We need a swinging-bucket rotor with four places for our benchtop centrifuge. Cell-culture and blood labs run big bottles in the morning and 15 mL conical tubes in the afternoon, and they don't want to own two rotors. Each place should take a bottle with at least 700 mL of watery sample, or at least a dozen tubes. Ship it with two places set up for bottles (one see-through, one that stands solvents) and two for tubes, all with caps. I want at least 4,000 x g at the bottom of any sample. People fill by eye, so a 40 g difference between opposite places mustn't shake the machine. Fitting and removing it has to work by bare hand, at no more than 6 N m and with no loose fasteners. Without its buckets it should stay under 11 kg.

The centrifuge is fixed. It runs to 4,750 rpm, gives 6 N m and is past its critical speed by 750 rpm. Its 25 mm shaft narrows in a cone, 15 degrees a side, to a 16 mm nose tapped M10 x 1.5 that ends 50 mm above the cone's start. From that start the lid is 210 mm up and the bowl's floor 40 mm down; the bowl is 480 mm across. A sensor 25 mm down recognises rotors by two 8 x 4 mm magnets, opposite each other on a 46 mm circle, 3 to 6 mm above it. The bowl runs at -10 to 40 °C. Everything gets wiped with 70% ethanol, and buckets and empty sample holders go through the autoclave at 121 °C. Count on ten runs a day for seven years.

We'll make 2,000 a year. It's a premium product, so safety and life come before cost. We turn, mill and grind in house and have the usual suppliers for castings, forgings, sheet metal, plastics, rubber, springs, heat treatment and coating.

## Design

### What 4,750 rpm makes of a bottle

At 4,750 rpm the rotor turns at 497 rad/s. For 4,000 x g the sample's bottom must lie at least 4,000 x 9.81 / 497² = 0.159 m from the axis.

I fill each bottle with 750 mL. With bottle, cap and holder that comes to just under 1 kg, so 1 kg is the rated load. An aluminium bucket adds about 0.7 kg. With the common centre of mass taken at 147 mm, a few millimetres to the safe side, each place pulls 1.7 x 0.147 x 497² = 62 kN, or 31 kN on each of two pins. Ten runs a day for seven years is some 25,000 load cycles.

### Where the buckets hang

The pins lie 122 mm from the axis. Level, a bottle's cap reaches in to 56 mm and passes between the yoke's arms. With the pins 20 mm further in, the cap would strike them. Further out would fit the bowl, but every load would grow. The swung bucket ends at 207.8 mm. Its lower corner reaches 216 mm in mid-swing, against the bowl's 240 mm.

Two facing pins form each swing axis. The bucket's pockets open downwards, so it drops over the pins and lifts off without a catch. The groove is 25 mm wide for a 24.9 mm pin head, runs straight for 12 mm below the axis, then flares to find the pin. Weight holds the bucket at rest and centrifugal force holds it at speed.

### A yoke that holds 31 kN at each pin

The arms run diagonally between the buckets, and each carries one pin from either neighbour. The two pulls add to 31 x √2 = 44 kN along the arm. Its section is about 475 mm², so the buckets cause 92 MPa; the fork's own mass adds to that.

The pin's seat decides the material. The load acts 4.5 mm inside the fork's face, on 18.7 mm of full seat. Direct pressure is 31,000 / (21 x 18.7) = 79 MPa, and the overhang adds 6 x 31,000 x 14.65 / (21 x 18.7²) = 371 MPa at the inner lip. An aluminium yoke would be lighter, but 450 MPa is nine tenths of 7075's yield. Aged 17-4PH yields near 1,070 MPa, so the yoke is stainless.

At 2,000 a year a forging die pays, and forging suits a cross with thick ends on thin arms. It asks for a parting plane at mid height, 7 degrees of draft and machining stock. The bore, pin eyes and seats are cut afterwards.

The pins are 420 stainless, turned, hardened and ground. They are pressed in from the bucket's side up to their heads, with a spacer and retaining ring outside.

### Buckets light enough to carry themselves

The same bucket in stainless would weigh 1.25 kg more and add some 45 kN to each place. I use 7075-T6, forged, turned, milled and anodised. The pin head bears on 8 mm of the pocket's roof: 31,000 / (8 x 25) = 155 MPa, under a third of yield. The floor is 6.2 mm thick, with a 23 mm inside corner that shortens its flat span.

### Forty grams of guesswork

A 40 g difference at 150 mm is 6,000 g mm, or 1.5 kN at full speed. Loose steel balls in a round race roll to the light side once the drive is past its critical speed, with oil to drag them up to speed.

One race above the yoke would be simpler, but its balls would run 65 mm above the buckets' plane and rock the rotor with 1.5 kN x 65 mm = 97 N m. I put one race above and one below, with the balls 65 and 69 mm from that plane.

Each race holds six 19 mm balls of 28 g, centred at 38 mm. Bunched, and less the oil they displace, both sets offset about 7,500 g mm. A full-width housing directly on the yoke would leave a swinging bottle cap under 3 mm, so each stands on a neck 40 mm across. The housings are 440C with an induction-hardened, ground track, because a dented track would stop the balls. Turned 303 lids screw in and carry two O-rings each.

### Tied down by one hand

The hub carries both balancers and the yoke, clamped by a hexagon sleeve nut: 40 N m on M20 gives about 10 kN. A low key drives the yoke.

The hub touches the drive only at its cone; its round bores clear it by 0.25 mm a side. A T-handle, 96 mm long, turns an M10 screw. At 5 N m it pulls about 5 / (0.2 x 0.010) = 2.5 kN. At friction 0.1 the cone then carries 0.1 x 2,500 / (sin 15° + 0.1 cos 15°) x 10.4 mm = 7.3 N m.

The screw's shoulder presses on a bronze cup, so the handle's cross pin carries the torque but not the clamp load. A spring lifts the undone screw 12 mm, clear of the nose, and a clip keeps it in the rotor. The magnets sit 0.5 mm inside the hub's foot, 4.5 mm above the sensor.

The hub is turned from 17-4PH bar, and its seat and cone are ground. Nut, cup, screw and pin spacers are turned too, the handle is milled from aluminium and the spring is coiled.

### Bottles and tubes under 5,000 x g

At the bottom of a full bottle the liquid presses with about 4 MPa. A bare 2 mm wall would see 4 x 46 / 2 = 92 MPa and burst. A PP sleeve therefore fills the space to the bucket, with bucket, sleeve and bottle on nearly the same taper. The bottle swells 0.32 mm before the bucket backs it, which costs polycarbonate 0.32 / 48 x 2,300 = 15 MPa. Bottles are blow-moulded, in PC to see through and PP for solvents.

Both bottles have one shape. If one were 6 mm shorter, filling both to the shoulder would already put them 40 g apart. The PP bottle still weighs 84 g against 112 g, and the missing 28 g at 135 mm would take 28 x 135 = 3,780 g mm, half of the balls' reach. A thicker wall wouldn't help, as PP is lighter than the water it displaces. So the PP bottle stands in a heavier sleeve, of PP with 30% talc at 1.13 g/cm³. It weighs 125 g against the plain sleeve's 100 g, and its extra 25.5 g at 151 mm gives back 3,850 g mm. It shrinks less, so it has a mould of its own. It's orange and the plain one blue, and the instructions pair orange with PP.

Fourteen tubes stand with their whole cones in a hard EPDM base, under five stacked PP disks. A moulded PP bail runs under the base and up both sides, snaps over each disk and lifts the lot. Sleeves, disks, bails, tubes and caps are injection-moulded with even walls and draft. The base is compression-moulded.

### Bought parts and order of assembly

Key, retaining rings, balls, O-rings, M3 plugs, clip, cross pin and magnets are catalogue parts.

The balancers are closed first, filled with 35 mL of oil each through one port while a second vents, and plugged. Pins, spacers and rings go into the yoke. The magnets are bonded into the hub, then lower balancer, key, yoke and upper balancer go on. Nut, cup, spring, screw and clip go in as one group, followed by handle and cross pin. Buckets and their contents come last.

### Check against the brief

- **Sample:** met. Either bottle holds about 820 mL to the brim against 700 mL asked, and an adapter takes 14 tubes against a dozen. One PC bottle, one PP bottle and two filled adapters make up the set, all with caps.
- **4,000 x g:** met. The tube's inner tip, the worst place, lies at 192.9 mm and sees 4,865 x g.
- **40 g difference:** met for uneven filling of like places with the extra liquid 150 mm out, missed at the bottom. On the bucket's floor 40 g makes 40 x 201.6 = 8,064 g mm, beyond the balls' 7,500, and the first 40 mL in a bottle lies nearly as far out. Larger balls, and a race to suit, must close that gap. The PC and PP bottles count as like places, since the heavier sleeve leaves only some 70 g mm between them: 6,000 + 70 stays within the balls' 7,500 g mm. With the two sleeves swapped, that pair would differ by 3,780 + 3,850 = 7,630 g mm before any filling error, which is beyond the balls' reach. Only the colours and the instructions guard against that, so it stays open: bottles and sleeves need shapes that refuse the wrong partner, which aren't in the model yet. Shaking on the way through critical speed is to be tested.
- **Hand fitting:** met, at 5 N m against 6 N m allowed, with everything captive.
- **Drive torque:** 7.3 N m against 6 N m on paper. A dry thread lowers it: with a factor of 0.3 for 0.2 it would be 4.9 N m, too little. The instructions must have the thread kept greased, and the grip is to be tested.
- **Mass:** met, 9.4 kg without buckets against 11 kg.
- **Room:** met. The undone handle stands 184 mm above the cone's start, with the lid at 210 mm; the buckets dip 23 mm below it, with the floor at 40 mm.
- **Magnets:** met, on a 46 mm circle and 4.5 mm above the sensor, within its 3 to 6 mm.
- **-10 to 40 °C, ethanol, autoclave:** materials chosen for it; cold oil, cold PP, warping and PC wiped with ethanol to be tested. Repeated autoclaving also weakens PC and over-ages 7075-T6; the strength left to bottles and buckets must be worked out before release.
- **Seven years:** to be tested, and the weakest point. I estimate local peaks near 730 MPa at the lip of the pin eyes and up to 340 MPa at the roof of the bucket's pockets. Yoke and buckets have a finite life, and spin tests must set a retirement date. If that comes before the 25,000 cycles, the pin seats or the pockets' roofs must be enlarged.
- **Cost:** not costed.

design.py (build123d, millimetres) builds the pieces and their assembly, and ends with product, the parts list, where each made piece names the folder of its shop programs. Its other words: bodies: what moves as one, the first standing still; joins: how the copies of a body hold; joints: a tree, each at 0 in the pose drawn; after: joints that move first; holds_by: the pair that keeps a setting, or hand, or load; lifts_off: kept on by its weight, or free to be pulled out; flexible: thin and springy; rattles: tumbles in a closed room; stops: copies that meet at the end of a range; springs: their two ends; order: each copy with the way it comes from, and how far; show: about six seconds of the product at work; comes_out: pulls right out; spins: how it spins; tube: a soft hose that may be pinched shut; hosted: borne by the machine named in part_of; part_of: the larger machine; carries: the load of its use; yearly: how many are made in a year; spec: the ratings, loads, sizes and flows of such a product; turn: leaves its place by turning; fills: oil, gas, sand, potting or vacuum in a vessel, not drawn. Part 1 of 2:

FILE: design.py
"""Four-place swinging-bucket centrifuge rotor, 4 x 750 mL, with a ball balancer over and under its yoke."""
from math import asin, cos, degrees, radians, sin, sqrt, tan

from build123d import *

# An outline is a list of corners, (x, y) or (x, y, corner radius); on a round piece these are (r, z).

# Rotor
PLACES = (0, 90, 180, 270)
SWUNG_R, PIVOT_R, PIVOT_Z = 207.8, 122, 92

# Yoke; z = 0 is the forging's parting plane
YOKE_HALF, PIN_DROP, YOKE_DRAFT, FORGE_STOCK, FORGE_R, UNDER_R = 21, 1, 7, 1.5, 3, 1.5
ARM_W, FORK_IN, FORK_OUT, FORK_TIP, FORK_ROOT = 14, 66.5, 87.5, 141, 92
ARM_SIDE = ARM_W / sqrt(2)
YOKE_EIGHTH = [(ARM_SIDE, 0, 36), (82, 82 - ARM_SIDE, 38), (116, 63, 15), (FORK_TIP, 63, 6),
               (FORK_TIP, FORK_OUT, 7), (90, 90, 14.5)]
BOSS_DROP, BOSS_R, LUG_DROP, LUG_IN, LUG_OUT = 26, 20, 34, 98, 124
WEB_R, WEB_W, WEB_DEPTH = 137.5, 30, 14
WEB_SECTION = [(WEB_R - WEB_DEPTH, 20), (WEB_R - WEB_DEPTH, -LUG_DROP), (WEB_R - LUG_DROP * tan(radians(YOKE_DRAFT)), -LUG_DROP),
               (WEB_R, 0), (WEB_R - 0.3, 2, 2), (WEB_R - 8.5, 6, 8)]
UNDER_RELIEF = [(0, -BOSS_DROP - FORGE_STOCK), (BOSS_R, -BOSS_DROP - FORGE_STOCK, 3), (BOSS_R + 9, -YOKE_HALF, 12),
                (LUG_IN - 8, -YOKE_HALF, 6), (LUG_IN, -LUG_DROP - 1), (LUG_OUT, -LUG_DROP - 1), (LUG_OUT + 5, -YOKE_HALF, 4),
                (SWUNG_R, -YOKE_HALF), (SWUNG_R, -2 * YOKE_HALF), (0, -2 * YOKE_HALF)]
SPOT_D, SPOT_Y = 29, 86.5

# Pivot pin, spacer and DIN 471 ring; z = 0 is the fork's inner face
PIN_L, TAIL_D, HEAD_L, HEAD_NOSE = 29.5, 16, 11, 2.5
PIN_D, PIN_PRESS, PIN_ROOT, SEAT_L = 21, 0.045, 0.8, SPOT_Y - FORK_IN - 0.2  # the seat in the fork bears 31 kN
POCKET_D, HEAD_PLAY = 25, 0.1
SPACER_D, SPACER_BORE, SPACER_L, SPACER_EDGE, SPACER_PLAY = 22.5, 16.2, 6.3, 0.5, 0.2
RING_T, RING_GROOVE_D, RING_GROOVE_W = 1, 15.2, 1.1
RING_Z = SPOT_Y - FORK_IN + SPACER_L + SPACER_PLAY

# Balancer; z = 0 is the end of the neck that bears on the yoke
BAL_R, BAL_H, BAL_BORE, NECK_R, NECK_L = 50, 60, 28, 20, 20
RECESS_R, RECESS_FLOOR_R, RECESS_Z = 32, 24.5, 42
# Bunched, the balls of both races offset 7,500 g mm: 50 g at a radius of 150 mm
BALL_D, BALLS, RACE_R, RACE_Z, RACE_CORNER = 19, 6, 47.5, 34, 9
SPIGOT_R, SPIGOT_L, LID_Z, LID_PLAY, LID_SEAT_R = 18, 6, 53.5, 0.03, 20
LID_THREAD, LID_PITCH, LID_THREAD_L, LID_RELIEF_R, LID_RELIEF_W = 35, 1.5, 6, 16.4, 3  # the lid screws into the housing's neck
PLUG_D, PLUG_L, PLUG_SUNK, PORT_R, PORT_Z = 3, 5, 0.5, 22, RACE_Z + 1.5  # one port takes the oil, the other vents
SPIGOT_Z = RACE_Z - SPIGOT_L
LID_END = SPIGOT_Z - LID_RELIEF_W - LID_THREAD_L
TAPPED_Z, CORE_Z = LID_END - LID_PITCH, LID_END - 4 * LID_PITCH
CORD, GLAND_W, GLAND_DEPTH = 1.5, 2, 1.2
SEAM_Z = BAL_H - 2
HOUSING_H = SEAM_Z - 0.1
GLANDS = [(RACE_R, LID_Z + 2.3), (SPIGOT_R, RACE_Z - SPIGOT_L / 2)]
HOUSING_OUTSIDE = [(NECK_R, 0, 0.5), (NECK_R, NECK_L, 1), (34, NECK_L, 1), (46.5, 36, 1), (BAL_R, 38.5, 1), (BAL_R, HOUSING_H)]
LID_UNDERSIDE = [(LID_THREAD / 2 - 1, LID_END), (LID_THREAD / 2, LID_END + 1), (LID_THREAD / 2, SPIGOT_Z), (SPIGOT_R - LID_PLAY, SPIGOT_Z + 0.8),
                 (SPIGOT_R - LID_PLAY, RACE_Z), (LID_SEAT_R, RACE_Z), (LID_SEAT_R, PORT_Z), (RECESS_FLOOR_R + 2, PORT_Z, 0.5),
                 (RECESS_FLOOR_R + 2, RECESS_Z), (31.2, LID_Z, 1), (RACE_R - LID_PLAY, LID_Z, 0.5), (RACE_R - LID_PLAY, SEAM_Z), (BAL_R, SEAM_Z)]
LID_TOP = [(BAL_R, BAL_H, 1.8), (RECESS_R, BAL_H, 1), (RECESS_FLOOR_R, RECESS_Z, 1), (BAL_BORE / 2, RECESS_Z), (BAL_BORE / 2, LID_END)]

# Hub; z = 0 is its foot
YOKE_Z = PIVOT_Z + PIN_DROP
UPPER_Z, LOWER_Z = YOKE_Z + YOKE_HALF, YOKE_Z - BOSS_DROP
NUT_Z, SHOULDER_Z = UPPER_Z + RECESS_Z, LOWER_Z - RECESS_Z
HUB_D, HUB_L, FOOT_R = BAL_BORE - 0.03, NUT_Z - 1, 31
YOKE_BORE = BAL_BORE  # yoke and balancers slide on cold, and the sleeve nut clamps all three
# DIN 6885-3 low key, under an arm, where the yoke's bore is least stressed
KEY_W, KEY_H, KEY_L, KEY_SUNK, KEYWAY_DEPTH, KEY_TURN = 8, 5, 25, 3.1, 2, 45
KEY_SEAT = Plane((HUB_D / 2 - KEY_SUNK, 0, PIVOT_Z), x_dir=(0, 0, 1), z_dir=(1, 0, 0))
# The centrifuge's own drive: 25 mm shaft, cone of 15 degrees a side, 16 mm nose tapped M10 that ends just under the lifted screw
DRIVE_D, DRIVE_L, DRIVE_ANGLE, NOSE_D = 25, 21, 15, 16
DRIVE_PLAY = 0.25  # a side, round shaft and nose: only the cone bears
CONE_START = DRIVE_L - DRIVE_PLAY / tan(radians(DRIVE_ANGLE))
CONE_END = CONE_START + (DRIVE_D - NOSE_D) / 2 / tan(radians(DRIVE_ANGLE))
DRIVE_BORE, NOSE_BORE = DRIVE_D + 2 * DRIVE_PLAY, NOSE_D + 2 * DRIVE_PLAY
HUB_OUTSIDE = [(FOOT_R, 0, 1), (FOOT_R, LOWER_Z - BAL_H), (RECESS_FLOOR_R - 1, SHOULDER_Z, 1), (HUB_D / 2, SHOULDER_Z),
               (HUB_D / 2, HUB_L - 1.5), (HUB_D / 2 - 0.6, HUB_L)]
HUB_SEAT = [(DRIVE_BORE / 2 + 2.5, 0), (DRIVE_BORE / 2, 4), (DRIVE_BORE / 2, CONE_START), (NOSE_BORE / 2, CONE_END)]
# The magnets name the rotor to a sensor on the drive, under the foot; they are sunk clear of the bench
MAGNET_D, MAGNET_H, MAGNET_R, MAGNET_HOLE, MAGNET_SUNK = 8, 4, 23, 8.1, 0.5

# Sleeve nut, thrust cup, tie-down screw and T-handle
NUT_AF, NUT_H, NUT_TURN = 32, 14, 17
NUT_THREAD, NUT_PITCH, NUT_SHANK, HUB_TAP_L, HUB_CORE_L = 20, 1.5, 25, 28, 40
CUP_D, CUP_BORE = 23, 19.6
CUP_H, CUP_SUNK, CUP_FLOOR = 11.5, 9, 2
SCREW_D, SCREW_PITCH, SCREW_L, SCREW_THREAD_L, SCREW_HOLE, SCREW_TRAVEL = 10, 1.5, 128, 20, 10.2, 12
CLIP_D, CLIP_OUT, CLIP_T = 8, 16, 1  # DIN 6799
SPRING_D, SPRING_WIRE, SPRING_L, SPRING_FREE, SPRING_COILS = 19, 1.6, 25, 28, 4.5  # lifts the undone screw
HANDLE_L, HANDLE_W, HANDLE_END_W, HANDLE_H, HANDLE_EDGE, HANDLE_TURN = 96, 22, 10, 16.5, 1, 70
STEM_D, STEM_L, STEM_ROOT, SOCKET_D, SOCKET_L = 15, SPRING_L - SCREW_TRAVEL, 0.5, 10.1, 12
DOWEL_D, DOWEL_L, DOWEL_Y, DOWEL_Z, DOWEL_HOLE, DOWEL_SLIP = 5, 18, 7.5, 6, 4.98, 5.02
PULLER_D, PULLER_L = 3, 6  # the dowel is tapped, so that it draws out and the handle comes off for a socket on the nut
CUP_Z = NUT_Z + NUT_H - CUP_SUNK
SPRING_Z = CUP_Z + CUP_FLOOR
HANDLE_Z = SPRING_Z + SPRING_L
SCREW_Z = HANDLE_Z + SOCKET_L - SCREW_L
CLIP_Z = NUT_Z - NUT_SHANK - CLIP_T
NUT_RELIEF_R, NUT_RELIEF_W = 8.8, 3
NUT_CROWN = [(13.5, NUT_H), (NUT_AF / 2, NUT_H - 0.8, 6), (19, NUT_H - 4)]
CUP_OUTSIDE = [(CUP_D / 2 - 0.6, 0), (CUP_D / 2 - 0.05, 0.55), (CUP_D / 2 - 0.05, CUP_H, 1.4)]
CUP_INSIDE = [(CUP_BORE / 2, CUP_H), (CUP_BORE / 2, CUP_FLOOR), (SCREW_HOLE / 2 + STEM_ROOT, CUP_FLOOR),
              (SCREW_HOLE / 2, CUP_FLOOR - STEM_ROOT), (SCREW_HOLE / 2, 0)]

# Bucket; its origin lies on the swing axis, which is y
BOTTOM_Z = PIVOT_R - SWUNG_R
FLOOR_T, FLOOR_CORNER = 6.2, 23  # the wide corner shortens the flat floor's span
FLOOR_Z = BOTTOM_Z + FLOOR_T
BODY_R, COLLAR_R, RIM_R, MOUTH_R, LEDGE_R = 54.5, 66.5, 60.5, 58, 54
BORE_R, BORE_TOP_R = 51.5, 52.5  # tapered like the sleeve, which it backs at speed
RIM_Z, LEDGE_Z, COLLAR_TOP, COLLAR_FOOT, FLARE_Z = 36.5, 27.5, 17, 3, -21
FLAT_Y, POCKET_Y, POCKET_CORNER, POCKET_FLARE, POCKET_KNEE, POCKET_END = 66, 55.2, 2.3, 30, -12, -34
TRIM_R, TRIM_ANGLE, TRIM_RUNOUT = 61.2, 48, 40
LATCH_R, LATCH_ANGLE, LATCH_RUN, LATCH_Z, LATCH_CORNER = 55.5, 27, 36, (-5.5, 16.5), 4
BUCKET_OUTSIDE = [(0, BOTTOM_Z), (BODY_R, BOTTOM_Z, 22), (BODY_R, FLARE_Z, 25), (COLLAR_R, COLLAR_FOOT), (COLLAR_R, COLLAR_TOP),
                  (RIM_R, RIM_Z, 0.8)]
BUCKET_INSIDE = [(MOUTH_R, RIM_Z, 0.6), (MOUTH_R, LEDGE_Z, 1), (LEDGE_R, LEDGE_Z), (LEDGE_R, LEDGE_Z - 2, 0.9),
                 (BORE_TOP_R, LEDGE_Z - 2, 0.5), (BORE_R, FLOOR_Z, FLOOR_CORNER), (0, FLOOR_Z)]

SLEEVE_H, SLEEVE_FLOOR, SLEEVE_RIBS, SLEEVE_PLAY, SLEEVE_DRAFT = 107, 2, 12, 0.12, 0.55
BOTTLE_R, BOTTLE_WALL, PP_BOTTLE_H, PC_BOTTLE_H = 48, 2, 140, 140  # one shape, so that equal levels are equal samples
BOTTLE_HEEL, BOTTLE_PLAY = FLOOR_CORNER - 2.5, 0.2
NECK_D, NECK_PITCH, NECK_H, NECK_THREAD_L = 64, 4, 18, 12  # a round bottle thread, 0.34 x pitch deep
NECK_BORE, BEVEL_R, BEVEL_L = 59.1, 30.1, 3  # the mouth is faced and bevelled for the cap's seal ring
CAP_R, CAP_H, CAP_TOP, CAP_RIBS = 34.5, 20, 2.5, 12
SEAL_T, SEAL_PRESS, RIM_GAP = 1.7, 0.04, 0.7  # the ring as it first grips; the thread draws it on into the gap

# 15 mL conical tube (tube 15) and its screw cap
TUBE_D, TUBE_WALL, TUBE_L, TUBE_CONE, TUBE_CONE_R, TUBE_TIP_R = 16.9, 1.1, 118.8, 22, 7.8, 2
TUBE_THREAD, TUBE_PITCH, TUBE_THREAD_L = 19, 2, 5
TUBE_CAP_R, TUBE_CAP_H, TUBE_CAP_TOP = 11.2, 11, 1.2
TUBE_BORE, TUBE_BEVEL, TUBE_BEVEL_L, TUBE_RIM_GAP = TUBE_D - 2 * TUBE_WALL, 0.35, 2, 0.4

# Tube adapter; the bail lies along x
ADAPTER_R, ADAPTER_TURNS = BORE_R - 0.2, (-60, -43)
CUSHION = 7.5
BASE_H = CUSHION + TUBE_CONE  # hard rubber, 90 Shore A, beds the tubes' whole cones
DISKS, DISK_H, DISK_TOP, DISK_WALL, DISK_DRAFT, HOLE_WALL = 5, 15.5, 2.5, 1.8, 0.6, 1.3
HOLE_D, HOLE_PITCH, HOLE_RING = 18.3, 24, 40  # for tubes to 18 mm with caps to 23.5; HOLE_D is the narrow end
HOLE_STEP = 2 * degrees(asin(HOLE_PITCH / 2 / HOLE_RING))
BAIL_R, BAIL_T, BAIL_W, BAIL_H, BAIL_PLAY = 49.5, 3.5, 5, 121, 0.15
BAIL_IN, BAIL_CORNER = BAIL_R - BAIL_T, FLOOR_CORNER - (BORE_R - BAIL_R)
TIP_W, TIP_T = 6.6, 3  # the tips stand edgewise, to pass between the lips of the disks' grooves
LIP_H = 3.5
BARB = [(0, 0), (0.8, 0.6), (0.8, 1), (0, 4.5)]  # steep over the disk, gentle for the next one

HANGING = (Align.CENTER, Align.CENTER, Align.MAX)


def polar(radius, angle):
    return radius * cos(radians(angle)), radius * sin(radians(angle))


def lean(height, angle):
    return height * tan(radians(angle))


def outline(corners):
    """The face inside an outline, with its corners rounded."""
    with BuildSketch() as face:
        with BuildLine():
            Polyline([c[:2] for c in corners], close=True)
        make_face()
        for x, y, radius in (c for c in corners if len(c) == 3):
            fillet(face.vertices().sort_by_distance((x, y, 0))[0], radius)
    return face.sketch


def tube_places():
    """Two arcs of five round a rhombus of four; the bail passes between the last two of each arc."""
    middle, short = -1.5 * HOLE_STEP, HOLE_RING - HOLE_PITCH
    half = [(HOLE_RING, middle + i * HOLE_STEP) for i in range(-2, 3)] + [(short, middle), (sqrt(HOLE_PITCH ** 2 - short ** 2), middle + 90)]
    return [Rot(0, 0, a + turn) * Pos(r, 0) for r, a in half for turn in (0, 180)]


def yoke_forging():
    quarter = YOKE_EIGHTH + [(y, x, r) for x, y, r in YOKE_EIGHTH[-2:0:-1]]
    plan = outline([(x * c - y * s, x * s + y * c, r) for c, s in (polar(1, a) for a in PLACES) for x, y, r in quarter])
    with BuildPart() as forging:
        extrude(plan, YOKE_HALF + FORGE_STOCK, taper=YOKE_DRAFT)
        fillet(forging.edges().group_by(Axis.Z)[-1], FORGE_R)
        extrude(Rot(180, 0, 0) * plan, LUG_DROP, taper=YOKE_DRAFT)
        for a in PLACES:  # a web in the crotch of each fork
            with BuildSketch(Plane.XZ.rotated((0, 0, a + 45))):
                add(outline(WEB_SECTION))
            extrude(amount=WEB_W / 2, both=True)
        with BuildSketch(Plane.XZ):  # the underside keeps a centre boss, and a lug under each fork
            add(outline(UNDER_RELIEF))
        revolve(axis=Axis.Z, mode=Mode.SUBTRACT)
        underside = [edge for face in forging.faces() if face.normal_at().Z < -0.25 for edge in face.edges()]
        fillet([edge for edge in underside if underside.count(edge) == 1 and edge.center().length > BOSS_DROP + 4], UNDER_R)
    return forging.part


def make_yoke():
    with BuildPart() as yoke:
        add(yoke_forging())
        split(bisect_by=Plane.XY.offset(YOKE_HALF), keep=Keep.BOTTOM)
        with Locations((0, 0, -BOSS_DROP)):
            Cylinder(BOSS_R + 6, 5, align=HANGING, mode=Mode.SUBTRACT)
        Hole(YOKE_BORE / 2)
        with Locations(Rot(0, 0, KEY_TURN)):
            Box(YOKE_BORE / 2 + KEYWAY_DEPTH, KEY_W, 3 * LUG_DROP, align=(Align.MIN, Align.CENTER, Align.CENTER), mode=Mode.SUBTRACT)
        with PolarLocations(PIVOT_R, len(PLACES)):
            Box(2 * (PIVOT_R - FORK_ROOT), 2 * FORK_IN, 3 * LUG_DROP, mode=Mode.SUBTRACT)
        with Locations(pin_places(-PIN_DROP)):
            Cylinder(PIN_D / 2, 2 * PIN_L, mode=Mode.SUBTRACT)
            Cone(PIN_D / 2 + 2 * PIN_ROOT + 1, PIN_D / 2 - 1, 2 * PIN_ROOT + 2, mode=Mode.SUBTRACT)
            with Locations((0, 0, SPOT_Y - FORK_IN + 5)):
                Cylinder(SPOT_D / 2, 10, mode=Mode.SUBTRACT)
    return yoke.part


def pin_places(z):
    return [Rot(0, 0, a) * Pos(PIVOT_R, side * FORK_IN, z) * Rot(-90 * side, 0, 0) for a in PLACES for side in (1, -1)]


def magnet_places(z):
    return [Pos(side * MAGNET_R, 0, z) for side in (1, -1)]


def pin_outline(stock=0):
    head, seat, tail = (POCKET_D - HEAD_PLAY) / 2 + stock, (PIN_D + PIN_PRESS) / 2, TAIL_D / 2
    return [(0, -HEAD_L), (head, -HEAD_L, HEAD_NOSE), (head, 0), (seat + stock, 0, PIN_ROOT), (seat + stock, SEAT_L - 0.3 - stock),
            (seat - 0.3, SEAT_L), (tail, SEAT_L, 0.5), (tail, PIN_L - 0.8), (tail - 0.8, PIN_L), (0, PIN_L)]


def make_pivot_pin():
    with BuildPart() as pin:
        with BuildSketch(Plane.XZ):
            add(outline(pin_outline()))
            with Locations((RING_GROOVE_D / 2, RING_Z)):
                Rectangle(2, RING_GROOVE_W, align=Align.MIN, mode=Mode.SUBTRACT)
        revolve(axis=Axis.Z)
    return pin.part


def make_pin_spacer():
    with BuildPart() as spacer:
        with BuildSketch():
            Circle(SPACER_D / 2)
        extrude(amount=SPACER_L)
        chamfer(spacer.edges().sort_by(Axis.Z)[-1], SPACER_EDGE)
        Hole(SPACER_BORE / 2)
    return spacer.part


def make_retaining_ring():
    with BuildPart() as ring:
        with BuildSketch():
            with Locations((-0.5, 0)):
                Circle(9.3)
            with Locations((9, 2.4), (9, -2.4)):
                RectangleRounded(4, 3.6, 1.2)
                Circle(0.85, mode=Mode.SUBTRACT)
            Circle(RING_GROOVE_D / 2, mode=Mode.SUBTRACT)
            Rectangle(12, 1.2, align=(Align.MIN, Align.CENTER), mode=Mode.SUBTRACT)
        extrude(amount=RING_T)
    return ring.part


def housing_inside(stock=0):
    race, socket, core, bore, deep = RACE_R - stock, SPIGOT_R - stock, (LID_THREAD - LID_PITCH) / 2, BAL_BORE / 2 - stock, SPIGOT_Z - 1
    return [(race + 0.4, HOUSING_H), (race, SEAM_Z - 1), (race, RACE_Z, RACE_CORNER - stock), (socket + 0.4, RACE_Z), (socket, RACE_Z - 1),
            (socket, deep), (core, deep - 1.2), (core, CORE_Z, 0.5), (bore, CORE_Z), (bore, 0)]


def make_balancer_housing():
    with BuildPart() as housing:
        with BuildSketch(Plane.XZ):
            add(outline([(0, 0), *HOUSING_OUTSIDE, (0, HOUSING_H)]))
            add(outline([(0, HOUSING_H), *housing_inside(), (0, 0)]), mode=Mode.SUBTRACT)
        revolve(axis=Axis.Z)
        with Locations((0, 0, RACE_Z)):
            Hole(LID_THREAD / 2, RACE_Z - TAPPED_Z)
    return housing.part


def port_places(z):
    return [Pos(0, side * PORT_R, z) for side in (1, -1)]


def make_balancer_lid():
    with BuildPart() as lid:
        with BuildSketch(Plane.XZ):
            add(outline(LID_UNDERSIDE + LID_TOP))
            with Locations(GLANDS):
                Rectangle(2 * GLAND_DEPTH, GLAND_W, mode=Mode.SUBTRACT)
            with Locations((LID_RELIEF_R, SPIGOT_Z - LID_RELIEF_W)):
                Rectangle(2, LID_RELIEF_W, align=Align.MIN, mode=Mode.SUBTRACT)
        revolve(axis=Axis.Z)
        with Locations(port_places(RECESS_Z)):
            Hole(PLUG_D / 2)
    return lid.part


def make_oil_plug():
    with BuildPart() as plug:
        Cylinder(PLUG_D / 2, PLUG_L, align=HANGING)
        chamfer(plug.edges().sort_by(Axis.Z)[0], 0.35)
        with BuildSketch():
            RegularPolygon(0.75, 6, major_radius=False)
        extrude(amount=-2, mode=Mode.SUBTRACT)
    return plug.part


def make_key():
    with BuildPart() as key:
        with BuildSketch():
            SlotOverall(KEY_L, KEY_W)
        extrude(amount=KEY_H)
    return key.part


def make_hub():
    with BuildPart() as hub:
        with BuildSketch(Plane.XZ):
            add(outline(HUB_OUTSIDE + [(NOSE_BORE / 2, HUB_L)] + HUB_SEAT[::-1]))
        revolve(axis=Axis.Z)
        with Locations((0, 0, HUB_L)):
            CounterBoreHole((NUT_THREAD - NUT_PITCH) / 2, NUT_THREAD / 2, HUB_TAP_L, HUB_CORE_L)
        add(KEY_SEAT * make_key(), mode=Mode.SUBTRACT)
        with Locations(magnet_places(0)):
            Hole(MAGNET_HOLE / 2, MAGNET_SUNK + MAGNET_H)
    return hub.part


def make_sleeve_nut():
    thread = NUT_THREAD / 2
    with BuildPart() as nut:
        with BuildSketch(Plane.XZ):
            add(outline([(0, NUT_H), *NUT_CROWN, (19, 0), (NUT_RELIEF_R, 0), (NUT_RELIEF_R, -NUT_RELIEF_W), (thread, -NUT_RELIEF_W),
                         (thread, 1 - NUT_SHANK), (thread - 1, -NUT_SHANK), (0, -NUT_SHANK)]))
        revolve(axis=Axis.Z)
        with BuildSketch():
            RegularPolygon(NUT_AF / 2, 6, major_radius=False)
        extrude(amount=NUT_SHANK, both=True, mode=Mode.INTERSECT)
        with Locations((0, 0, NUT_H)):
            CounterBoreHole(SCREW_HOLE / 2, CUP_D / 2, CUP_SUNK)
    return nut.part


def make_thrust_cup():
    with BuildPart() as cup:
        with BuildSketch(Plane.XZ):
            add(outline(CUP_OUTSIDE + CUP_INSIDE))
        revolve(axis=Axis.Z)
    return cup.part


def make_spring():
    with BuildPart() as spring:
        with BuildSketch():
            Circle(SPRING_D / 2)
            Circle(SPRING_D / 2 - SPRING_WIRE, mode=Mode.SUBTRACT)
        extrude(amount=SPRING_L)
    return spring.part


def screw_outline():
    """The stem guides the spring and clamps the rotor through the cup, so the cross pin bears torque alone."""
    r, stem, top = SCREW_D / 2, STEM_D / 2, SCREW_L - SOCKET_L
    return [(r - 1, 0), (r, 1), (r, top - STEM_L, STEM_ROOT), (stem, top - STEM_L), (stem, top), (r, top, STEM_ROOT), (r, SCREW_L - 1), (r - 1, SCREW_L)]


def make_tie_down_screw():
    with BuildPart() as screw:
        with BuildSketch(Plane.XZ):
            add(outline([(0, 0), *screw_outline(), (0, SCREW_L)]))
            with Locations((CLIP_D / 2, CLIP_Z - SCREW_Z)):
                Rectangle(2, CLIP_T + 0.05, align=Align.MIN, mode=Mode.SUBTRACT)
        revolve(axis=Axis.Z)
        with Locations(Pos(0, 0, SCREW_L - SOCKET_L + DOWEL_Z) * Rot(90, 0, 0)):
            Hole(DOWEL_SLIP / 2)
    return screw.part


HANDLE_PLAN = [(0, -HANDLE_W / 2, 50), (-HANDLE_L / 2, -HANDLE_END_W / 2, 2), (-HANDLE_L / 2, HANDLE_END_W / 2, 2),
               (0, HANDLE_W / 2, 50), (HANDLE_L / 2, HANDLE_END_W / 2, 2), (HANDLE_L / 2, -HANDLE_END_W / 2, 2)]


def make_t_handle():
    with BuildPart() as handle:
        with BuildSketch():
            add(outline(HANDLE_PLAN))
        extrude(amount=HANDLE_H)
        chamfer(handle.edges().group_by(Axis.Z)[-1], HANDLE_EDGE)
        with Locations(Rot(180, 0, 0)):
            CounterSinkHole(SOCKET_D / 2, SOCKET_D / 2 + STEM_ROOT, SOCKET_L + 0.5, 90)
        with BuildSketch(Plane.XZ.offset(-DOWEL_Y - 0.5)):
            with Locations((0, DOWEL_Z)):
                Circle(DOWEL_HOLE / 2)
        extrude(amount=HANDLE_W, mode=Mode.SUBTRACT)
    return handle.part


def make_e_clip():
    with BuildPart() as clip:
        with BuildSketch():
            Circle(CLIP_OUT / 2)
            Circle(CLIP_D / 2, mode=Mode.SUBTRACT)
            Rectangle(CLIP_OUT, 6.5, align=(Align.MIN, Align.CENTER), mode=Mode.SUBTRACT)
        extrude(amount=CLIP_T)
    return clip.part


def make_slug(d, length, edge):
    """A dowel or a disc magnet."""
    with BuildPart() as slug:
        Cylinder(d / 2, length, align=(Align.CENTER, Align.CENTER, Align.MIN))
        chamfer(slug.edges().filter_by(GeomType.CIRCLE), edge)
    return slug.part


def make_cross_pin():
    with BuildPart() as dowel:
        add(make_slug(DOWEL_D, DOWEL_L, 0.4))
        with Locations((0, 0, DOWEL_L)):
            Hole(PULLER_D / 2, PULLER_L)
    return dowel.part


def make_bucket():
    arch, low, high = POCKET_D / 2, *LATCH_Z
    mouth = arch + lean(POCKET_KNEE - POCKET_END, POCKET_FLARE)
    with BuildPart() as bucket:
        with BuildSketch(Plane.XZ):
            add(outline(BUCKET_OUTSIDE + BUCKET_INSIDE))
        revolve(axis=Axis.Z)
        for a in (0, 180):
            # the collar keeps its full thickness only at the pins
            with BuildSketch():
                with BuildLine(mode=Mode.PRIVATE):
                    trim = CenterArc((0, 0), TRIM_R + TRIM_RUNOUT, a - TRIM_ANGLE, 2 * TRIM_ANGLE)
                SlotArc(trim, 2 * TRIM_RUNOUT)
            extrude(amount=RIM_Z, both=True, mode=Mode.SUBTRACT)
            # recess for the fingers and for a cover's latch
            with BuildSketch(Plane.XY.offset(low).rotated((0, 0, a)), mode=Mode.PRIVATE) as plan:
                peak = LATCH_R / cos(radians(LATCH_ANGLE))
                dx, dy = polar(lean(LATCH_R, LATCH_ANGLE) + LATCH_RUN, 90 + LATCH_ANGLE)
                add(outline([(peak + dx, -dy), (peak, 0, LATCH_R), (peak + dx, dy), (80, dy + 20), (80, -dy - 20)]))
            with BuildPart(mode=Mode.SUBTRACT) as recess:
                extrude(plan.sketch, high - low)
                fillet(recess.edges().filter_by(Plane.XY), LATCH_CORNER)
            # flat and pin pocket: a straight groove keeps the pin, and a flared mouth finds it
            side = Plane.XZ.rotated((0, 0, a))
            split(bisect_by=side.offset(FLAT_Y), keep=Keep.BOTTOM)
            with BuildPart(mode=Mode.SUBTRACT) as pocket:
                with BuildSketch(side.offset(POCKET_Y)):
                    with BuildLine():
                        ThreePointArc((arch, 0), (0, arch), (-arch, 0))
                        Polyline((-arch, 0), (-arch, POCKET_KNEE), (-mouth, POCKET_END), (mouth, POCKET_END), (arch, POCKET_KNEE), (arch, 0))
                    make_face()
                extrude(amount=HEAD_L)
                fillet(pocket.edges().group_by(Axis((0, 0, 0), side.z_dir))[0], POCKET_CORNER)
    return bucket.part


def make_bottle_sleeve():
    bore, wall, draft, rim = BOTTLE_R + BOTTLE_PLAY, BORE_R - SLEEVE_PLAY, lean(SLEEVE_H, SLEEVE_DRAFT), SLEEVE_H - 3
    with BuildPart() as sleeve:
        with BuildSketch(Plane.XZ):
            add(outline([(0, 0), (wall, 0, FLOOR_CORNER), (wall + draft, SLEEVE_H),
                         (bore + lean(SLEEVE_H - SLEEVE_FLOOR, SLEEVE_DRAFT), SLEEVE_H), (bore, SLEEVE_FLOOR, BOTTLE_HEEL), (0, SLEEVE_FLOOR)]))
        revolve(axis=Axis.Z)
        with BuildPart(mode=Mode.PRIVATE) as flute:  # air leaves between broad ribs
            for z, width in ((0, 7), (rim, 5)):
                with BuildSketch(Plane.XY.offset(z)):
                    with Locations((wall + lean(z, SLEEVE_DRAFT), 0)):
                        Rectangle(1.4, width)
            loft()
        with PolarLocations(0, SLEEVE_RIBS, 15):
            add(flute.part, mode=Mode.SUBTRACT)
    return sleeve.part


def make_heavy_sleeve():
    """The PP bottle's sleeve; its talc makes up what that bottle weighs less than the PC one."""
    return make_bottle_sleeve()


def bottle_body(height, wall=0):
    """The outside of a bottle or, with a wall, the room in it. It is tapered like the sleeve, which backs it at speed."""
    shoulder, neck = height - NECK_H - 0.75 * wall, (NECK_BORE if wall else NECK_D) / 2
    with BuildPart() as body:
        with BuildSketch(Plane.XZ):
            add(outline([(0, wall), (BOTTLE_R - wall, wall, BOTTLE_HEEL - wall), (BOTTLE_R - wall + lean(shoulder - 5, SLEEVE_DRAFT), shoulder - 5, 17 - wall),
                         (neck, shoulder, 2 + 1.5 * wall), (neck, height), (0, height)]))
        revolve(axis=Axis.Z)
    return body.part


def make_bottle(height):
    with BuildPart() as bottle:
        add(bottle_body(height))
        add(bottle_body(height, BOTTLE_WALL), mode=Mode.SUBTRACT)
        with Locations((0, 0, height)):
            Cone(NECK_BORE / 2, BEVEL_R, BEVEL_L, align=HANGING, mode=Mode.SUBTRACT)
    return bottle.part


def make_pc_bottle():
    return make_bottle(PC_BOTTLE_H)


def make_pp_bottle():
    return make_bottle(PP_BOTTLE_H)


def make_bottle_cap():
    """z = 0 is the bottle's rim; the ring under the ceiling wedges into the mouth's bevel, and seals before the rim lands."""
    skirt, top_r, seal = CAP_TOP - CAP_H, CAP_R - lean(CAP_H, 1), BEVEL_R + SEAL_PRESS
    with BuildPart() as cap:
        with BuildSketch(Plane.XZ):
            add(outline([(0, 0), (seal - SEAL_T, 0), (seal - SEAL_T + 0.1, -BEVEL_L), (NECK_BORE / 2 + SEAL_PRESS, -BEVEL_L), (seal, 0),
                         (seal + 0.1, RIM_GAP), (NECK_D / 2, RIM_GAP), (NECK_D / 2, -NECK_THREAD_L), (NECK_D / 2 + 0.6, skirt),
                         (CAP_R + 1, skirt), (CAP_R + 0.9, skirt + 2), (CAP_R, skirt + 2), (top_r, CAP_TOP, 1.5),
                         (10.2, CAP_TOP), (9.8, CAP_TOP + 0.4), (1.9, CAP_TOP + 0.4), (1.6, CAP_TOP + 0.7), (0, CAP_TOP + 0.7)]))
        revolve(axis=Axis.Z)
        with BuildSketch(Plane.XY.offset(skirt + 2)):
            with PolarLocations(top_r, CAP_RIBS, 15):
                Circle(0.9)
        extrude(amount=CAP_H - 3.6, taper=1)
    return cap.part


def bail_section():
    """The inside of the bail's U, which wraps the base like a strap."""
    corner = BAIL_CORNER - BAIL_T
    return [(BAIL_IN, BAIL_H), (BAIL_IN, BAIL_T, corner), (-BAIL_IN, BAIL_T, corner), (-BAIL_IN, BAIL_H)]


def make_bail():
    back = [(BAIL_R, 0, BAIL_CORNER), (BAIL_R, BAIL_H - 7), (BAIL_IN + 1, BAIL_H)]  # the slope leads an upright in behind the lips
    with BuildPart() as bail:
        with BuildSketch(Plane.XZ):
            add(outline(bail_section() + [(-x, *rest) for x, *rest in back[::-1]] + back))
            for side in (1, -1):  # a barb snaps over each disk
                with Locations([(side * BAIL_IN, BASE_H + (i + 1) * DISK_H) for i in range(DISKS)]):
                    add(outline([(-side * x, z) for x, z in BARB]))
        extrude(amount=BAIL_W / 2, both=True)
        with BuildPart(mode=Mode.PRIVATE) as tip:
            for z, x, share in ((-8, -1.5, 0.4), (-3.5, -0.2, 0.85), (1, 0, 1), (5, 0, 0.8), (8, 0, 0.3)):
                with BuildSketch(Plane((x, 0, BAIL_H + z))):
                    Ellipse(share * TIP_W / 2, share * TIP_T / 2)
            loft()
        with PolarLocations(BAIL_R, 2):
            add(tip.part)
    return bail.part


def make_adapter_base():
    with BuildPart() as base:
        with BuildSketch(Plane.XZ):
            add(outline([(0, 0), (ADAPTER_R - lean(BASE_H, SLEEVE_DRAFT), 0, FLOOR_CORNER - 0.2), (ADAPTER_R, BASE_H), (0, BASE_H)]))
        revolve(axis=Axis.Z)
        with BuildSketch(Plane.XZ):  # groove for the bail
            Rectangle(3 * ADAPTER_R, 3 * BASE_H)
            add(outline(bail_section()), mode=Mode.SUBTRACT)
        extrude(amount=BAIL_W / 2 + BAIL_PLAY, both=True, mode=Mode.SUBTRACT)
        with Locations([place * Pos(0, 0, CUSHION + TUBE_CONE / 2) for place in tube_places()]):
            Cone(TUBE_TIP_R + 0.1, TUBE_CONE_R + 0.1, TUBE_CONE, mode=Mode.SUBTRACT)
    return base.part


def bail_grooves():
    """Each groove has two lips at its foot that close behind the upright, which must bend over them to let a barb past the top face."""
    floor, width = BAIL_IN - BAIL_PLAY, BAIL_W + 2 * BAIL_PLAY
    with BuildPart() as grooves:
        for z, deep, wide in ((-DISK_H, BAIL_T + 2 * BAIL_PLAY, width), (-DISK_H, TIP_W, TIP_T + 2 * BAIL_PLAY), (LIP_H - DISK_H, TIP_W, width + 0.3)):
            with BuildSketch(Plane.XY.offset(z)):
                with PolarLocations(floor + deep / 2, 2):
                    Rectangle(deep, wide)
            extrude(amount=-z, taper=-DISK_DRAFT)
    return grooves.part


def make_adapter_disk():
    """z = 0 is the top face; the rim and a collar round each hole stand on the disk below."""
    draft = lean(DISK_H, DISK_DRAFT)
    hole = HOLE_D / 2 + draft
    with BuildPart() as disk:
        with BuildSketch(Plane.XZ):
            add(outline([(0, 0), (ADAPTER_R - draft, 0, 0.5), (ADAPTER_R, -DISK_H), (ADAPTER_R - DISK_WALL, -DISK_H),
                         (ADAPTER_R - DISK_WALL - draft, -DISK_TOP), (0, -DISK_TOP)]))
        revolve(axis=Axis.Z)
        with BuildSketch(Plane.XY.offset(-DISK_H)):  # pads tie the outer collars to the rim
            with Locations([place * Pos(8, 0) for place in tube_places()[:-4]]):
                Rectangle(4, 14)
        extrude(amount=DISK_H - DISK_TOP, taper=-DISK_DRAFT)
        with Locations(tube_places()):
            Cone(hole + HOLE_WALL - draft, hole + HOLE_WALL, DISK_H, align=HANGING)
            Cone(hole - draft, hole, DISK_H, align=HANGING, mode=Mode.SUBTRACT)
            Cone(hole - 0.5, hole + 0.5, 1, align=HANGING, mode=Mode.SUBTRACT)
        add(bail_grooves(), mode=Mode.SUBTRACT)
    return disk.part


def make_tube():
    r, thread, neck = TUBE_D / 2, TUBE_THREAD / 2, TUBE_L - TUBE_THREAD_L
    with BuildPart() as tube:
        with BuildSketch(Plane.XZ):
            add(outline([(0, 0), (TUBE_TIP_R, 0, 1), (TUBE_CONE_R, TUBE_CONE), (r, neck), (thread, neck), (thread, TUBE_L),
                         (TUBE_BORE / 2 + TUBE_BEVEL, TUBE_L), (TUBE_BORE / 2, TUBE_L - TUBE_BEVEL_L),
                         (TUBE_CONE_R - TUBE_WALL, TUBE_CONE), (TUBE_TIP_R - 0.6, 1.2), (0, 1.2)]))
        revolve(axis=Axis.Z)
    return tube.part


def make_tube_cap():
    """z = 0 is the tube's rim; the sunk middle wedges into the mouth's bevel, and seals before the rim lands."""
    skirt, plug = TUBE_CAP_TOP - TUBE_CAP_H, TUBE_BORE / 2 + TUBE_BEVEL + SEAL_PRESS
    with BuildPart() as cap:
        with BuildSketch(Plane.XZ):
            add(outline([(0, -2.2), (2.5, -2.2), (4.5, -3), *[(plug + z * TUBE_BEVEL / TUBE_BEVEL_L, z) for z in (-3, TUBE_RIM_GAP)],
                         (TUBE_THREAD / 2, TUBE_RIM_GAP), (TUBE_THREAD / 2, -TUBE_THREAD_L),
                         (TUBE_THREAD / 2 + 0.3, skirt), (TUBE_CAP_R, skirt), (TUBE_CAP_R - 0.2, TUBE_CAP_TOP, 0.8),
                         (plug - 1.2, TUBE_CAP_TOP, 0.5), (plug - 1.6, -1.8), (4.5, -1.8), (2, -0.6, 5), (0, -0.6)]))
        revolve(axis=Axis.Z)
    return cap.part

BUCKET_PLACES = [Rot(0, 0, a) * Pos(PIVOT_R, 0, PIVOT_Z) for a in PLACES]
FLOORS = [Pos(*polar(PIVOT_R, a), PIVOT_Z + FLOOR_Z) for a in PLACES]
ADAPTER_PLACES = [floor * Rot(0, 0, turn) for floor, turn in zip(FLOORS[::2], ADAPTER_TURNS)]
TOP_DISK_PLACE = ADAPTER_PLACES[1] * Pos(0, 0, BASE_H + DISKS * DISK_H)
TUBE_PLACES = [adapter * place * Pos(0, 0, CUSHION) for adapter in ADAPTER_PLACES for place in tube_places()]

if __name__ == "__main__":
    pin, spacer, ring, magnet = make_pivot_pin(), make_pin_spacer(), make_retaining_ring(), make_slug(MAGNET_D, MAGNET_H, 0.2)
    housing, lid, oil_plug, ball = make_balancer_housing(), make_balancer_lid(), make_oil_plug(), Sphere(BALL_D / 2)
    outer_seal, inner_seal = (Pos(0, 0, z) * Torus(r - CORD / 2, CORD / 2) for r, z in GLANDS)
    bucket, sleeve, bottle_cap = make_bucket(), make_bottle_sleeve(), make_bottle_cap()
    bail, base, disk, tube, tube_cap = make_bail(), make_adapter_base(), make_adapter_disk(), make_tube(), make_tube_cap()
    pins = pin_places(PIVOT_Z)
    balancers = [Pos(0, 0, LOWER_Z) * Rot(180, 0, 0), Pos(0, 0, UPPER_Z)]
    ball_heights = (LID_Z - BALL_D / 2, RACE_Z + BALL_D / 2)
    balls = [at * Pos(*polar(RACE_R - BALL_D / 2 - 0.05, 360 * i / BALLS), z) for at, z in zip(balancers, ball_heights) for i in range(BALLS)]
    turn = Rot(0, 0, HANDLE_TURN)
    assembly = Compound(children=[
        Rot(0, 0, KEY_TURN) * make_hub(),  # Hub-1
        Rot(0, 0, KEY_TURN) * KEY_SEAT.location * make_key(),  # Key-1
        Pos(0, 0, YOKE_Z) * make_yoke(),  # Yoke-1
        *[at * pin for at in pins],  # Pivot pin
        *[at * Pos(0, 0, SPOT_Y - FORK_IN) * spacer for at in pins],  # Pin spacer
        *[at * Pos(0, 0, RING_Z) * ring for at in pins],  # Retaining ring
        *[Rot(0, 0, KEY_TURN) * at * magnet for at in magnet_places(MAGNET_SUNK)],  # Magnet
        *[at * housing for at in balancers],  # Balancer housing
        *[at * lid for at in balancers],  # Balancer lid
        *[at * port * oil_plug for at in balancers for port in port_places(RECESS_Z - PLUG_SUNK)],  # Oil plug
        *[at * outer_seal for at in balancers],  # Outer O-ring
        *[at * inner_seal for at in balancers],  # Inner O-ring
        *[at * ball for at in balls],  # Ball
        Pos(0, 0, NUT_Z) * Rot(0, 0, NUT_TURN) * make_sleeve_nut(),  # Sleeve nut-1
        Pos(0, 0, CUP_Z) * make_thrust_cup(),  # Thrust cup-1
        Pos(0, 0, SPRING_Z) * make_spring(),  # Spring-1
        turn * Pos(0, 0, SCREW_Z) * make_tie_down_screw(),  # Tie-down screw-1
        turn * Pos(0, 0, CLIP_Z) * make_e_clip(),  # E-clip-1
        turn * Pos(0, 0, HANDLE_Z) * make_t_handle(),  # T-handle-1
        turn * Pos(0, DOWEL_Y, HANDLE_Z + DOWEL_Z) * Rot(90, 0, 0) * make_cross_pin(),  # Cross pin-1
        *[at * bucket for at in BUCKET_PLACES],  # Bucket
        FLOORS[3] * sleeve,  # Bottle sleeve-1
        FLOORS[1] * make_heavy_sleeve(),  # Heavy sleeve-1
        FLOORS[1] * Pos(0, 0, SLEEVE_FLOOR) * make_pp_bottle(),  # PP bottle-1
        FLOORS[3] * Pos(0, 0, SLEEVE_FLOOR) * make_pc_bottle(),  # PC bottle-1
        FLOORS[1] * Pos(0, 0, SLEEVE_FLOOR + PP_BOTTLE_H) * bottle_cap,  # Bottle cap-1
        FLOORS[3] * Pos(0, 0, SLEEVE_FLOOR + PC_BOTTLE_H) * bottle_cap,  # Bottle cap-2
        *[at * bail for at in ADAPTER_PLACES],  # Bail
        *[at * base for at in ADAPTER_PLACES],  # Adapter base
        *[at * Pos(0, 0, BASE_H + (i + 1) * DISK_H) * disk for at in ADAPTER_PLACES for i in range(DISKS)],  # Adapter disk
        *[at * tube for at in TUBE_PLACES],  # Tube
        *[at * Pos(0, 0, TUBE_L) * tube_cap for at in TUBE_PLACES],  # Tube cap
    ])


def made(folder, material, finish, **more):
    return {"folder": folder, "material": material, "finish": finish, **more}


def thread(male, d, pitch, start, end):
    return [{"male": male, "d": d, "pitch": pitch, "from": [0, 0, start], "to": [0, 0, end]}]


def neck_thread(height):
    return thread(True, NECK_D, NECK_PITCH, height - NECK_THREAD_L, height)


def copies(name, last, first=1):
    return [f"{name}-{i}" for i in range(first, last + 1)]


def put(names, way, travel):
    return {"put": names, "from": way, "travel": travel}


def point(place, x=0, y=0, z=0):
    return list((place * Pos(x, y, z)).position)


UP, DOWN = [0, 0, 1], [0, 0, -1]
TUBES = len(tube_places())
SECOND_TUBES = range(TUBES + 1, 2 * TUBES + 1)
ADAPTER_LIFT, DISK_LIFT, TUBE_CLEAR = 120, 40, 150  # out of the bucket; off the bail's tips; clear of the lifted disk
TIGHT = -360 * SCREW_TRAVEL / SCREW_PITCH
BOTTLE_OPEN, TUBE_OPEN = 360 * NECK_THREAD_L / NECK_PITCH, 360 * TUBE_THREAD_L / TUBE_PITCH


def pin_steps(n, place):
    out = Plane(place).z_dir
    return [put([f"Pivot pin-{n}"], list(-out), 35), put([f"Pin spacer-{n}"], list(out), 20), put([f"Retaining ring-{n}"], list(out), 10)]


def balancer_group(n, way):
    """The lid is screwed down dry with its ports open; the unit is then filled on edge and plugged on thread sealant."""
    return [{"group": f"lid {n}", "steps": [{"put": [f"Balancer lid-{n}"]}, put([f"Outer O-ring-{n}", f"Inner O-ring-{n}"], [-v for v in way], 45)]},
            {"group": f"balancer {n}", "steps": [{"put": [f"Balancer housing-{n}"]}, put(copies("Ball", n * BALLS, (n - 1) * BALLS + 1), way, 35),
                                                 put([f"@lid {n}"], way, 45), put(copies("Oil plug", 2 * n, 2 * n - 1), way, 30)]}]


def adapter_parts(n):
    return [f"Bail-{n}", f"Adapter base-{n}", *copies("Adapter disk", n * DISKS, (n - 1) * DISKS + 1)]


def capped_tubes(last, first):
    return copies("Tube", last, first) + copies("Tube cap", last, first)


def lift(name, on, place, travel):
    return {"name": name, "type": "slide", "on": on, "moves": name, "at": point(place), "axis": UP, "range": [0, travel], "comes_out": True}


def unscrew(name, on, place, pitch, angle):
    return {"name": name, "type": "screw", "on": on, "moves": name, "at": point(place), "axis": UP, "pitch": pitch, "range": [0, angle], "comes_out": True}


def act(name, joint, grip, at, hold, by, curve):
    return {"act": name, "joint": joint, "from": curve[0][0], "to": curve[-1][0], "grip": grip, "at": at, "hold": hold, "by": by,
            "curve": curve, "source": "worked"}


def swing(angle):
    return {f"bucket {n}.turn": angle for n in range(1, 5)}


product = {
    "name": "Four-place swinging-bucket centrifuge rotor",
    "yearly": 2000,
    "part_of": "benchtop centrifuge",
    "pieces": {  # the 17-4PH bar is bought aged; the yoke is aged after forging
        "Hub": made("hub", "stainless steel 17-4PH", "stainless steel", threads=thread(False, NUT_THREAD, NUT_PITCH, HUB_L, HUB_L - HUB_TAP_L)),
        "Key": {"bought": "DIN6885-3 A 8x5x25 parallel key", "material": "stainless steel 316", "finish": "stainless steel"},
        "Yoke": made("yoke", "stainless steel 17-4PH", "stainless steel"),
        "Pivot pin": made("pivot_pin", "stainless steel 420", "stainless steel"),
        "Pin spacer": made("pin_spacer", "stainless steel 303", "stainless steel"),
        "Retaining ring": {"bought": "DIN471 16x1 retaining ring", "material": "stainless spring steel 301", "finish": "stainless steel", "flexible": True},
        "Magnet": {"bought": "MAGNET 8x4"},
        "Balancer housing": made("balancer_housing", "stainless steel 440C", "stainless steel",
                                 threads=thread(False, LID_THREAD, LID_PITCH, LID_END + LID_THREAD_L, TAPPED_Z)),
        "Balancer lid": made("balancer_lid", "stainless steel 303", "stainless steel",
                             threads=thread(True, LID_THREAD, LID_PITCH, LID_END, LID_END + LID_THREAD_L)),
        "Oil plug": {"bought": "ISO4026 M3x5", "material": "stainless steel 316", "finish": "stainless steel"},
        "Outer O-ring": {"bought": "ORING 92x1.5", "material": "rubber FKM"},
        "Inner O-ring": {"bought": "ORING 33x1.5", "material": "rubber FKM"},
        "Ball": {"bought": "BALL 19", "rattles": True},
        "Sleeve nut": made("sleeve_nut", "stainless steel 303", "stainless steel", threads=thread(True, NUT_THREAD, NUT_PITCH, -NUT_RELIEF_W, -NUT_SHANK)),
        "Thrust cup": made("thrust_cup", "phosphor bronze", "nickel"),
        "Spring": made("spring", "stainless spring steel 301", "stainless steel"),
        "Tie-down screw": made("tie_down_screw", "stainless steel 17-4PH", "stainless steel", threads=thread(True, SCREW_D, SCREW_PITCH, 0, SCREW_THREAD_L)),
        "E-clip": {"bought": "DIN6799 8", "material": "stainless spring steel 301", "finish": "stainless steel"},
        "T-handle": made("t_handle", "aluminium 6061-T6", "black anodised"),
        "Cross pin": {"bought": "DIN7979 5x18 dowel pin with pulling thread", "material": "stainless steel 303", "finish": "stainless steel"},
        "Bucket": made("bucket", "aluminium 7075-T6", "black anodised"),
        "Bottle sleeve": made("bottle_sleeve", "PP", "#1ea0e6 plastic"),
        "Heavy sleeve": made("heavy_sleeve", "PP talc-filled", "#f07d1e plastic"),
        "PP bottle": made("pp_bottle", "PP", "clear", threads=neck_thread(PP_BOTTLE_H)),
        "PC bottle": made("pc_bottle", "PC", "clear", threads=neck_thread(PC_BOTTLE_H)),
        "Bottle cap": made("bottle_cap", "PP", "#d4d6d8 plastic", threads=thread(False, NECK_D, NECK_PITCH, -NECK_THREAD_L, 0)),
        "Bail": made("bail", "PP", "white plastic"),
        "Adapter base": made("adapter_base", "rubber EPDM", "black rubber"),
        "Adapter disk": made("adapter_disk", "PP", "#5fb88c plastic"),
        "Tube": made("tube", "PP medical", "clear", threads=thread(True, TUBE_THREAD, TUBE_PITCH, TUBE_L - TUBE_THREAD_L, TUBE_L)),
        "Tube cap": made("tube_cap", "PP", "#1478c8 plastic", threads=thread(False, TUBE_THREAD, TUBE_PITCH, -TUBE_THREAD_L, 0)),
    },
    "bodies": {
        "rotor": ["Hub-1", "Yoke-1"],
        "tie-down": ["T-handle-1", "Tie-down screw-1", "Cross pin-1", "E-clip-1"],
        "bucket 1": ["Bucket-1"], "bucket 2": ["Bucket-2", "Heavy sleeve-1"], "bucket 3": ["Bucket-3"], "bucket 4": ["Bucket-4", "Bottle sleeve-1"],
        "adapter 1": adapter_parts(1) + capped_tubes(TUBES, 2), "adapter 2": adapter_parts(2)[:-1],
        "top disk": ["Adapter disk-10"], **{f"tube {n}": capped_tubes(n, n) for n in SECOND_TUBES},
        "tube": ["Tube-1"], "tube cap": ["Tube cap-1"],
        "bottle 1": ["PP bottle-1", "Bottle cap-1"], "bottle 2": ["PC bottle-1"], "bottle cap": ["Bottle cap-2"],
    },
    "joins": [
        ["Sleeve nut-1", "Hub-1", "glue"],  # tightened to 40 N m on a thread locker
        ["Cross pin-1", "T-handle-1", "press"], ["E-clip-1", "Tie-down screw-1", "snap"],
        *[[name, "Yoke-1", "press"] for name in copies("Pivot pin", 8)],
        *[[f"Retaining ring-{n}", f"Pivot pin-{n}", "snap"] for n in range(1, 9)],
        *[[name, "Hub-1", "glue"] for name in copies("Magnet", 2)],
        ["Heavy sleeve-1", "Bucket-2", "rests"], ["Bottle sleeve-1", "Bucket-4", "rests"],
        *[[f"Adapter base-{n}", f"Bail-{n}", "rests"] for n in (1, 2)],
        *[[name, f"Bail-{n}", "snap"] for n in (1, 2) for name in adapter_parts(n)[2:]],
        *[[f"Tube-{i + 1}", "Adapter base-1", "rests"] for i in range(1, TUBES)],
    ],
    "joints": [
        {"name": "tie-down", "type": "screw", "on": "rotor", "moves": "tie-down", "at": [0, 0, HANDLE_Z], "axis": UP, "pitch": SCREW_PITCH,
         "range": [TIGHT, 0], "hosted": True},
        # No stop ends a bucket's swing: its weight holds it upright and speed holds it level
        *[{"name": f"bucket {n}", "type": "turn-slide", "on": "rotor", "moves": f"bucket {n}", "at": point(place), "axis": UP,
           "about": list(-Plane(place).y_dir), "range": {"slide": [0, 110], "turn": [0, 90]}, "comes_out": True, "lifts_off": True, "holds_by": "load"}
          for n, place in enumerate(BUCKET_PLACES, 1)],
        lift("adapter 1", "bucket 1", FLOORS[0], ADAPTER_LIFT), lift("adapter 2", "bucket 3", FLOORS[2], ADAPTER_LIFT),
        lift("bottle 1", "bucket 2", FLOORS[1], 120), lift("bottle 2", "bucket 4", FLOORS[3], 120),
        # Every tube, disk and sleeve lifts out and every cap unscrews; one tube, disk and cap of each kind
        # have joints, and so have the tubes that stand in that disk
        lift("tube", "adapter 1", TUBE_PLACES[0], 125),
        *[lift(f"tube {n}", "adapter 2", TUBE_PLACES[n - 1], TUBE_CLEAR) for n in SECOND_TUBES],
        # The top disk snaps past a barb on each upright, with the adapter empty and out of its bucket
        {**lift("top disk", "adapter 2", TOP_DISK_PLACE, DISK_LIFT), "holds_by": ["Bail-2", "Adapter disk-10"],
         "after": {"adapter 2": ADAPTER_LIFT, **{f"tube {n}": TUBE_CLEAR for n in SECOND_TUBES}}},
        unscrew("bottle cap", "bottle 2", FLOORS[3], NECK_PITCH, BOTTLE_OPEN), unscrew("tube cap", "tube", TUBE_PLACES[0], TUBE_PITCH, TUBE_OPEN),
    ],
    "stops": [{"joint": "tie-down", "at": TIGHT, "between": ["Tie-down screw-1", "Thrust cup-1"]},
              {"joint": "tie-down", "at": 0, "between": ["E-clip-1", "Sleeve nut-1"]},
              {"joint": "top disk", "at": 0, "between": ["Adapter disk-10", "Adapter disk-9"]}],
    "springs": [{"copy": "Spring-1", "from": ["rotor", [0, 0, SPRING_Z]], "to": ["tie-down", [0, 0, HANDLE_Z]]}],
    "carries": [{"on": copies("Bucket", 4), "newtons": 40}],  # 1,000 g in each, at rest
    "spins": {"axis": UP, "at": [0, 0, 0]},  # the centrifuge drives the hub by friction on its cone
    "fills": [*[{"in": name, "of": "mineral oil", "litres": 0.035} for name in copies("Balancer housing", 2)],
              *[{"in": name, "of": "water", "litres": 0.75} for name in ("PP bottle-1", "PC bottle-1")],
              *[{"in": name, "of": "water", "litres": 0.014} for name in copies("Tube", 2 * TUBES)]],
    "order": [
        {"put": ["Hub-1"]}, put(copies("Magnet", 2), DOWN, 10),
        *balancer_group(1, DOWN), put(["@balancer 1"], UP, 160), put(["Key-1"], [*polar(1, KEY_TURN), 0], 20),
        {"group": "yoke", "steps": [{"put": ["Yoke-1"]}, *[step for n, at in enumerate(pin_places(PIVOT_Z), 1) for step in pin_steps(n, at)]]},
        put(["@yoke"], UP, 110),
        *balancer_group(2, UP), put(["@balancer 2"], UP, 50),
        {"group": "tie-down", "steps": [{"put": ["Sleeve nut-1"]}, put(["Thrust cup-1"], UP, 20), put(["Spring-1"], UP, 20),
                                        put(["Tie-down screw-1"], UP, 125), put(["E-clip-1"], [*polar(-1, HANDLE_TURN), 0], 20)]},
        put(["@tie-down"], UP, 110), put(["T-handle-1"], UP, 20), put(["Cross pin-1"], [*polar(1, HANDLE_TURN - 90), 0], 25),
        put(copies("Bucket", 4), UP, 120), put(["Heavy sleeve-1", "Bottle sleeve-1"], UP, 125),
        put(["PP bottle-1", "PC bottle-1"], UP, 125), put(copies("Bottle cap", 2), UP, 25),
        *[put([name], UP, 135) for n in (1, 2) for name in adapter_parts(n)],  # stacked and capped on the bench
        put(copies("Tube", 2 * TUBES), UP, 130), put(copies("Tube cap", 2 * TUBES), UP, 20),
    ],
    "show": [{"move": {"tie-down": TIGHT}, "seconds": 1.5},
             {"move": {"spin": 360, **swing(90)}, "seconds": 1.5},
             {"move": {"spin": 1440}, "seconds": 2, "steady": True},
             {"move": {"spin": 1800, **swing(0)}, "seconds": 1.5}],
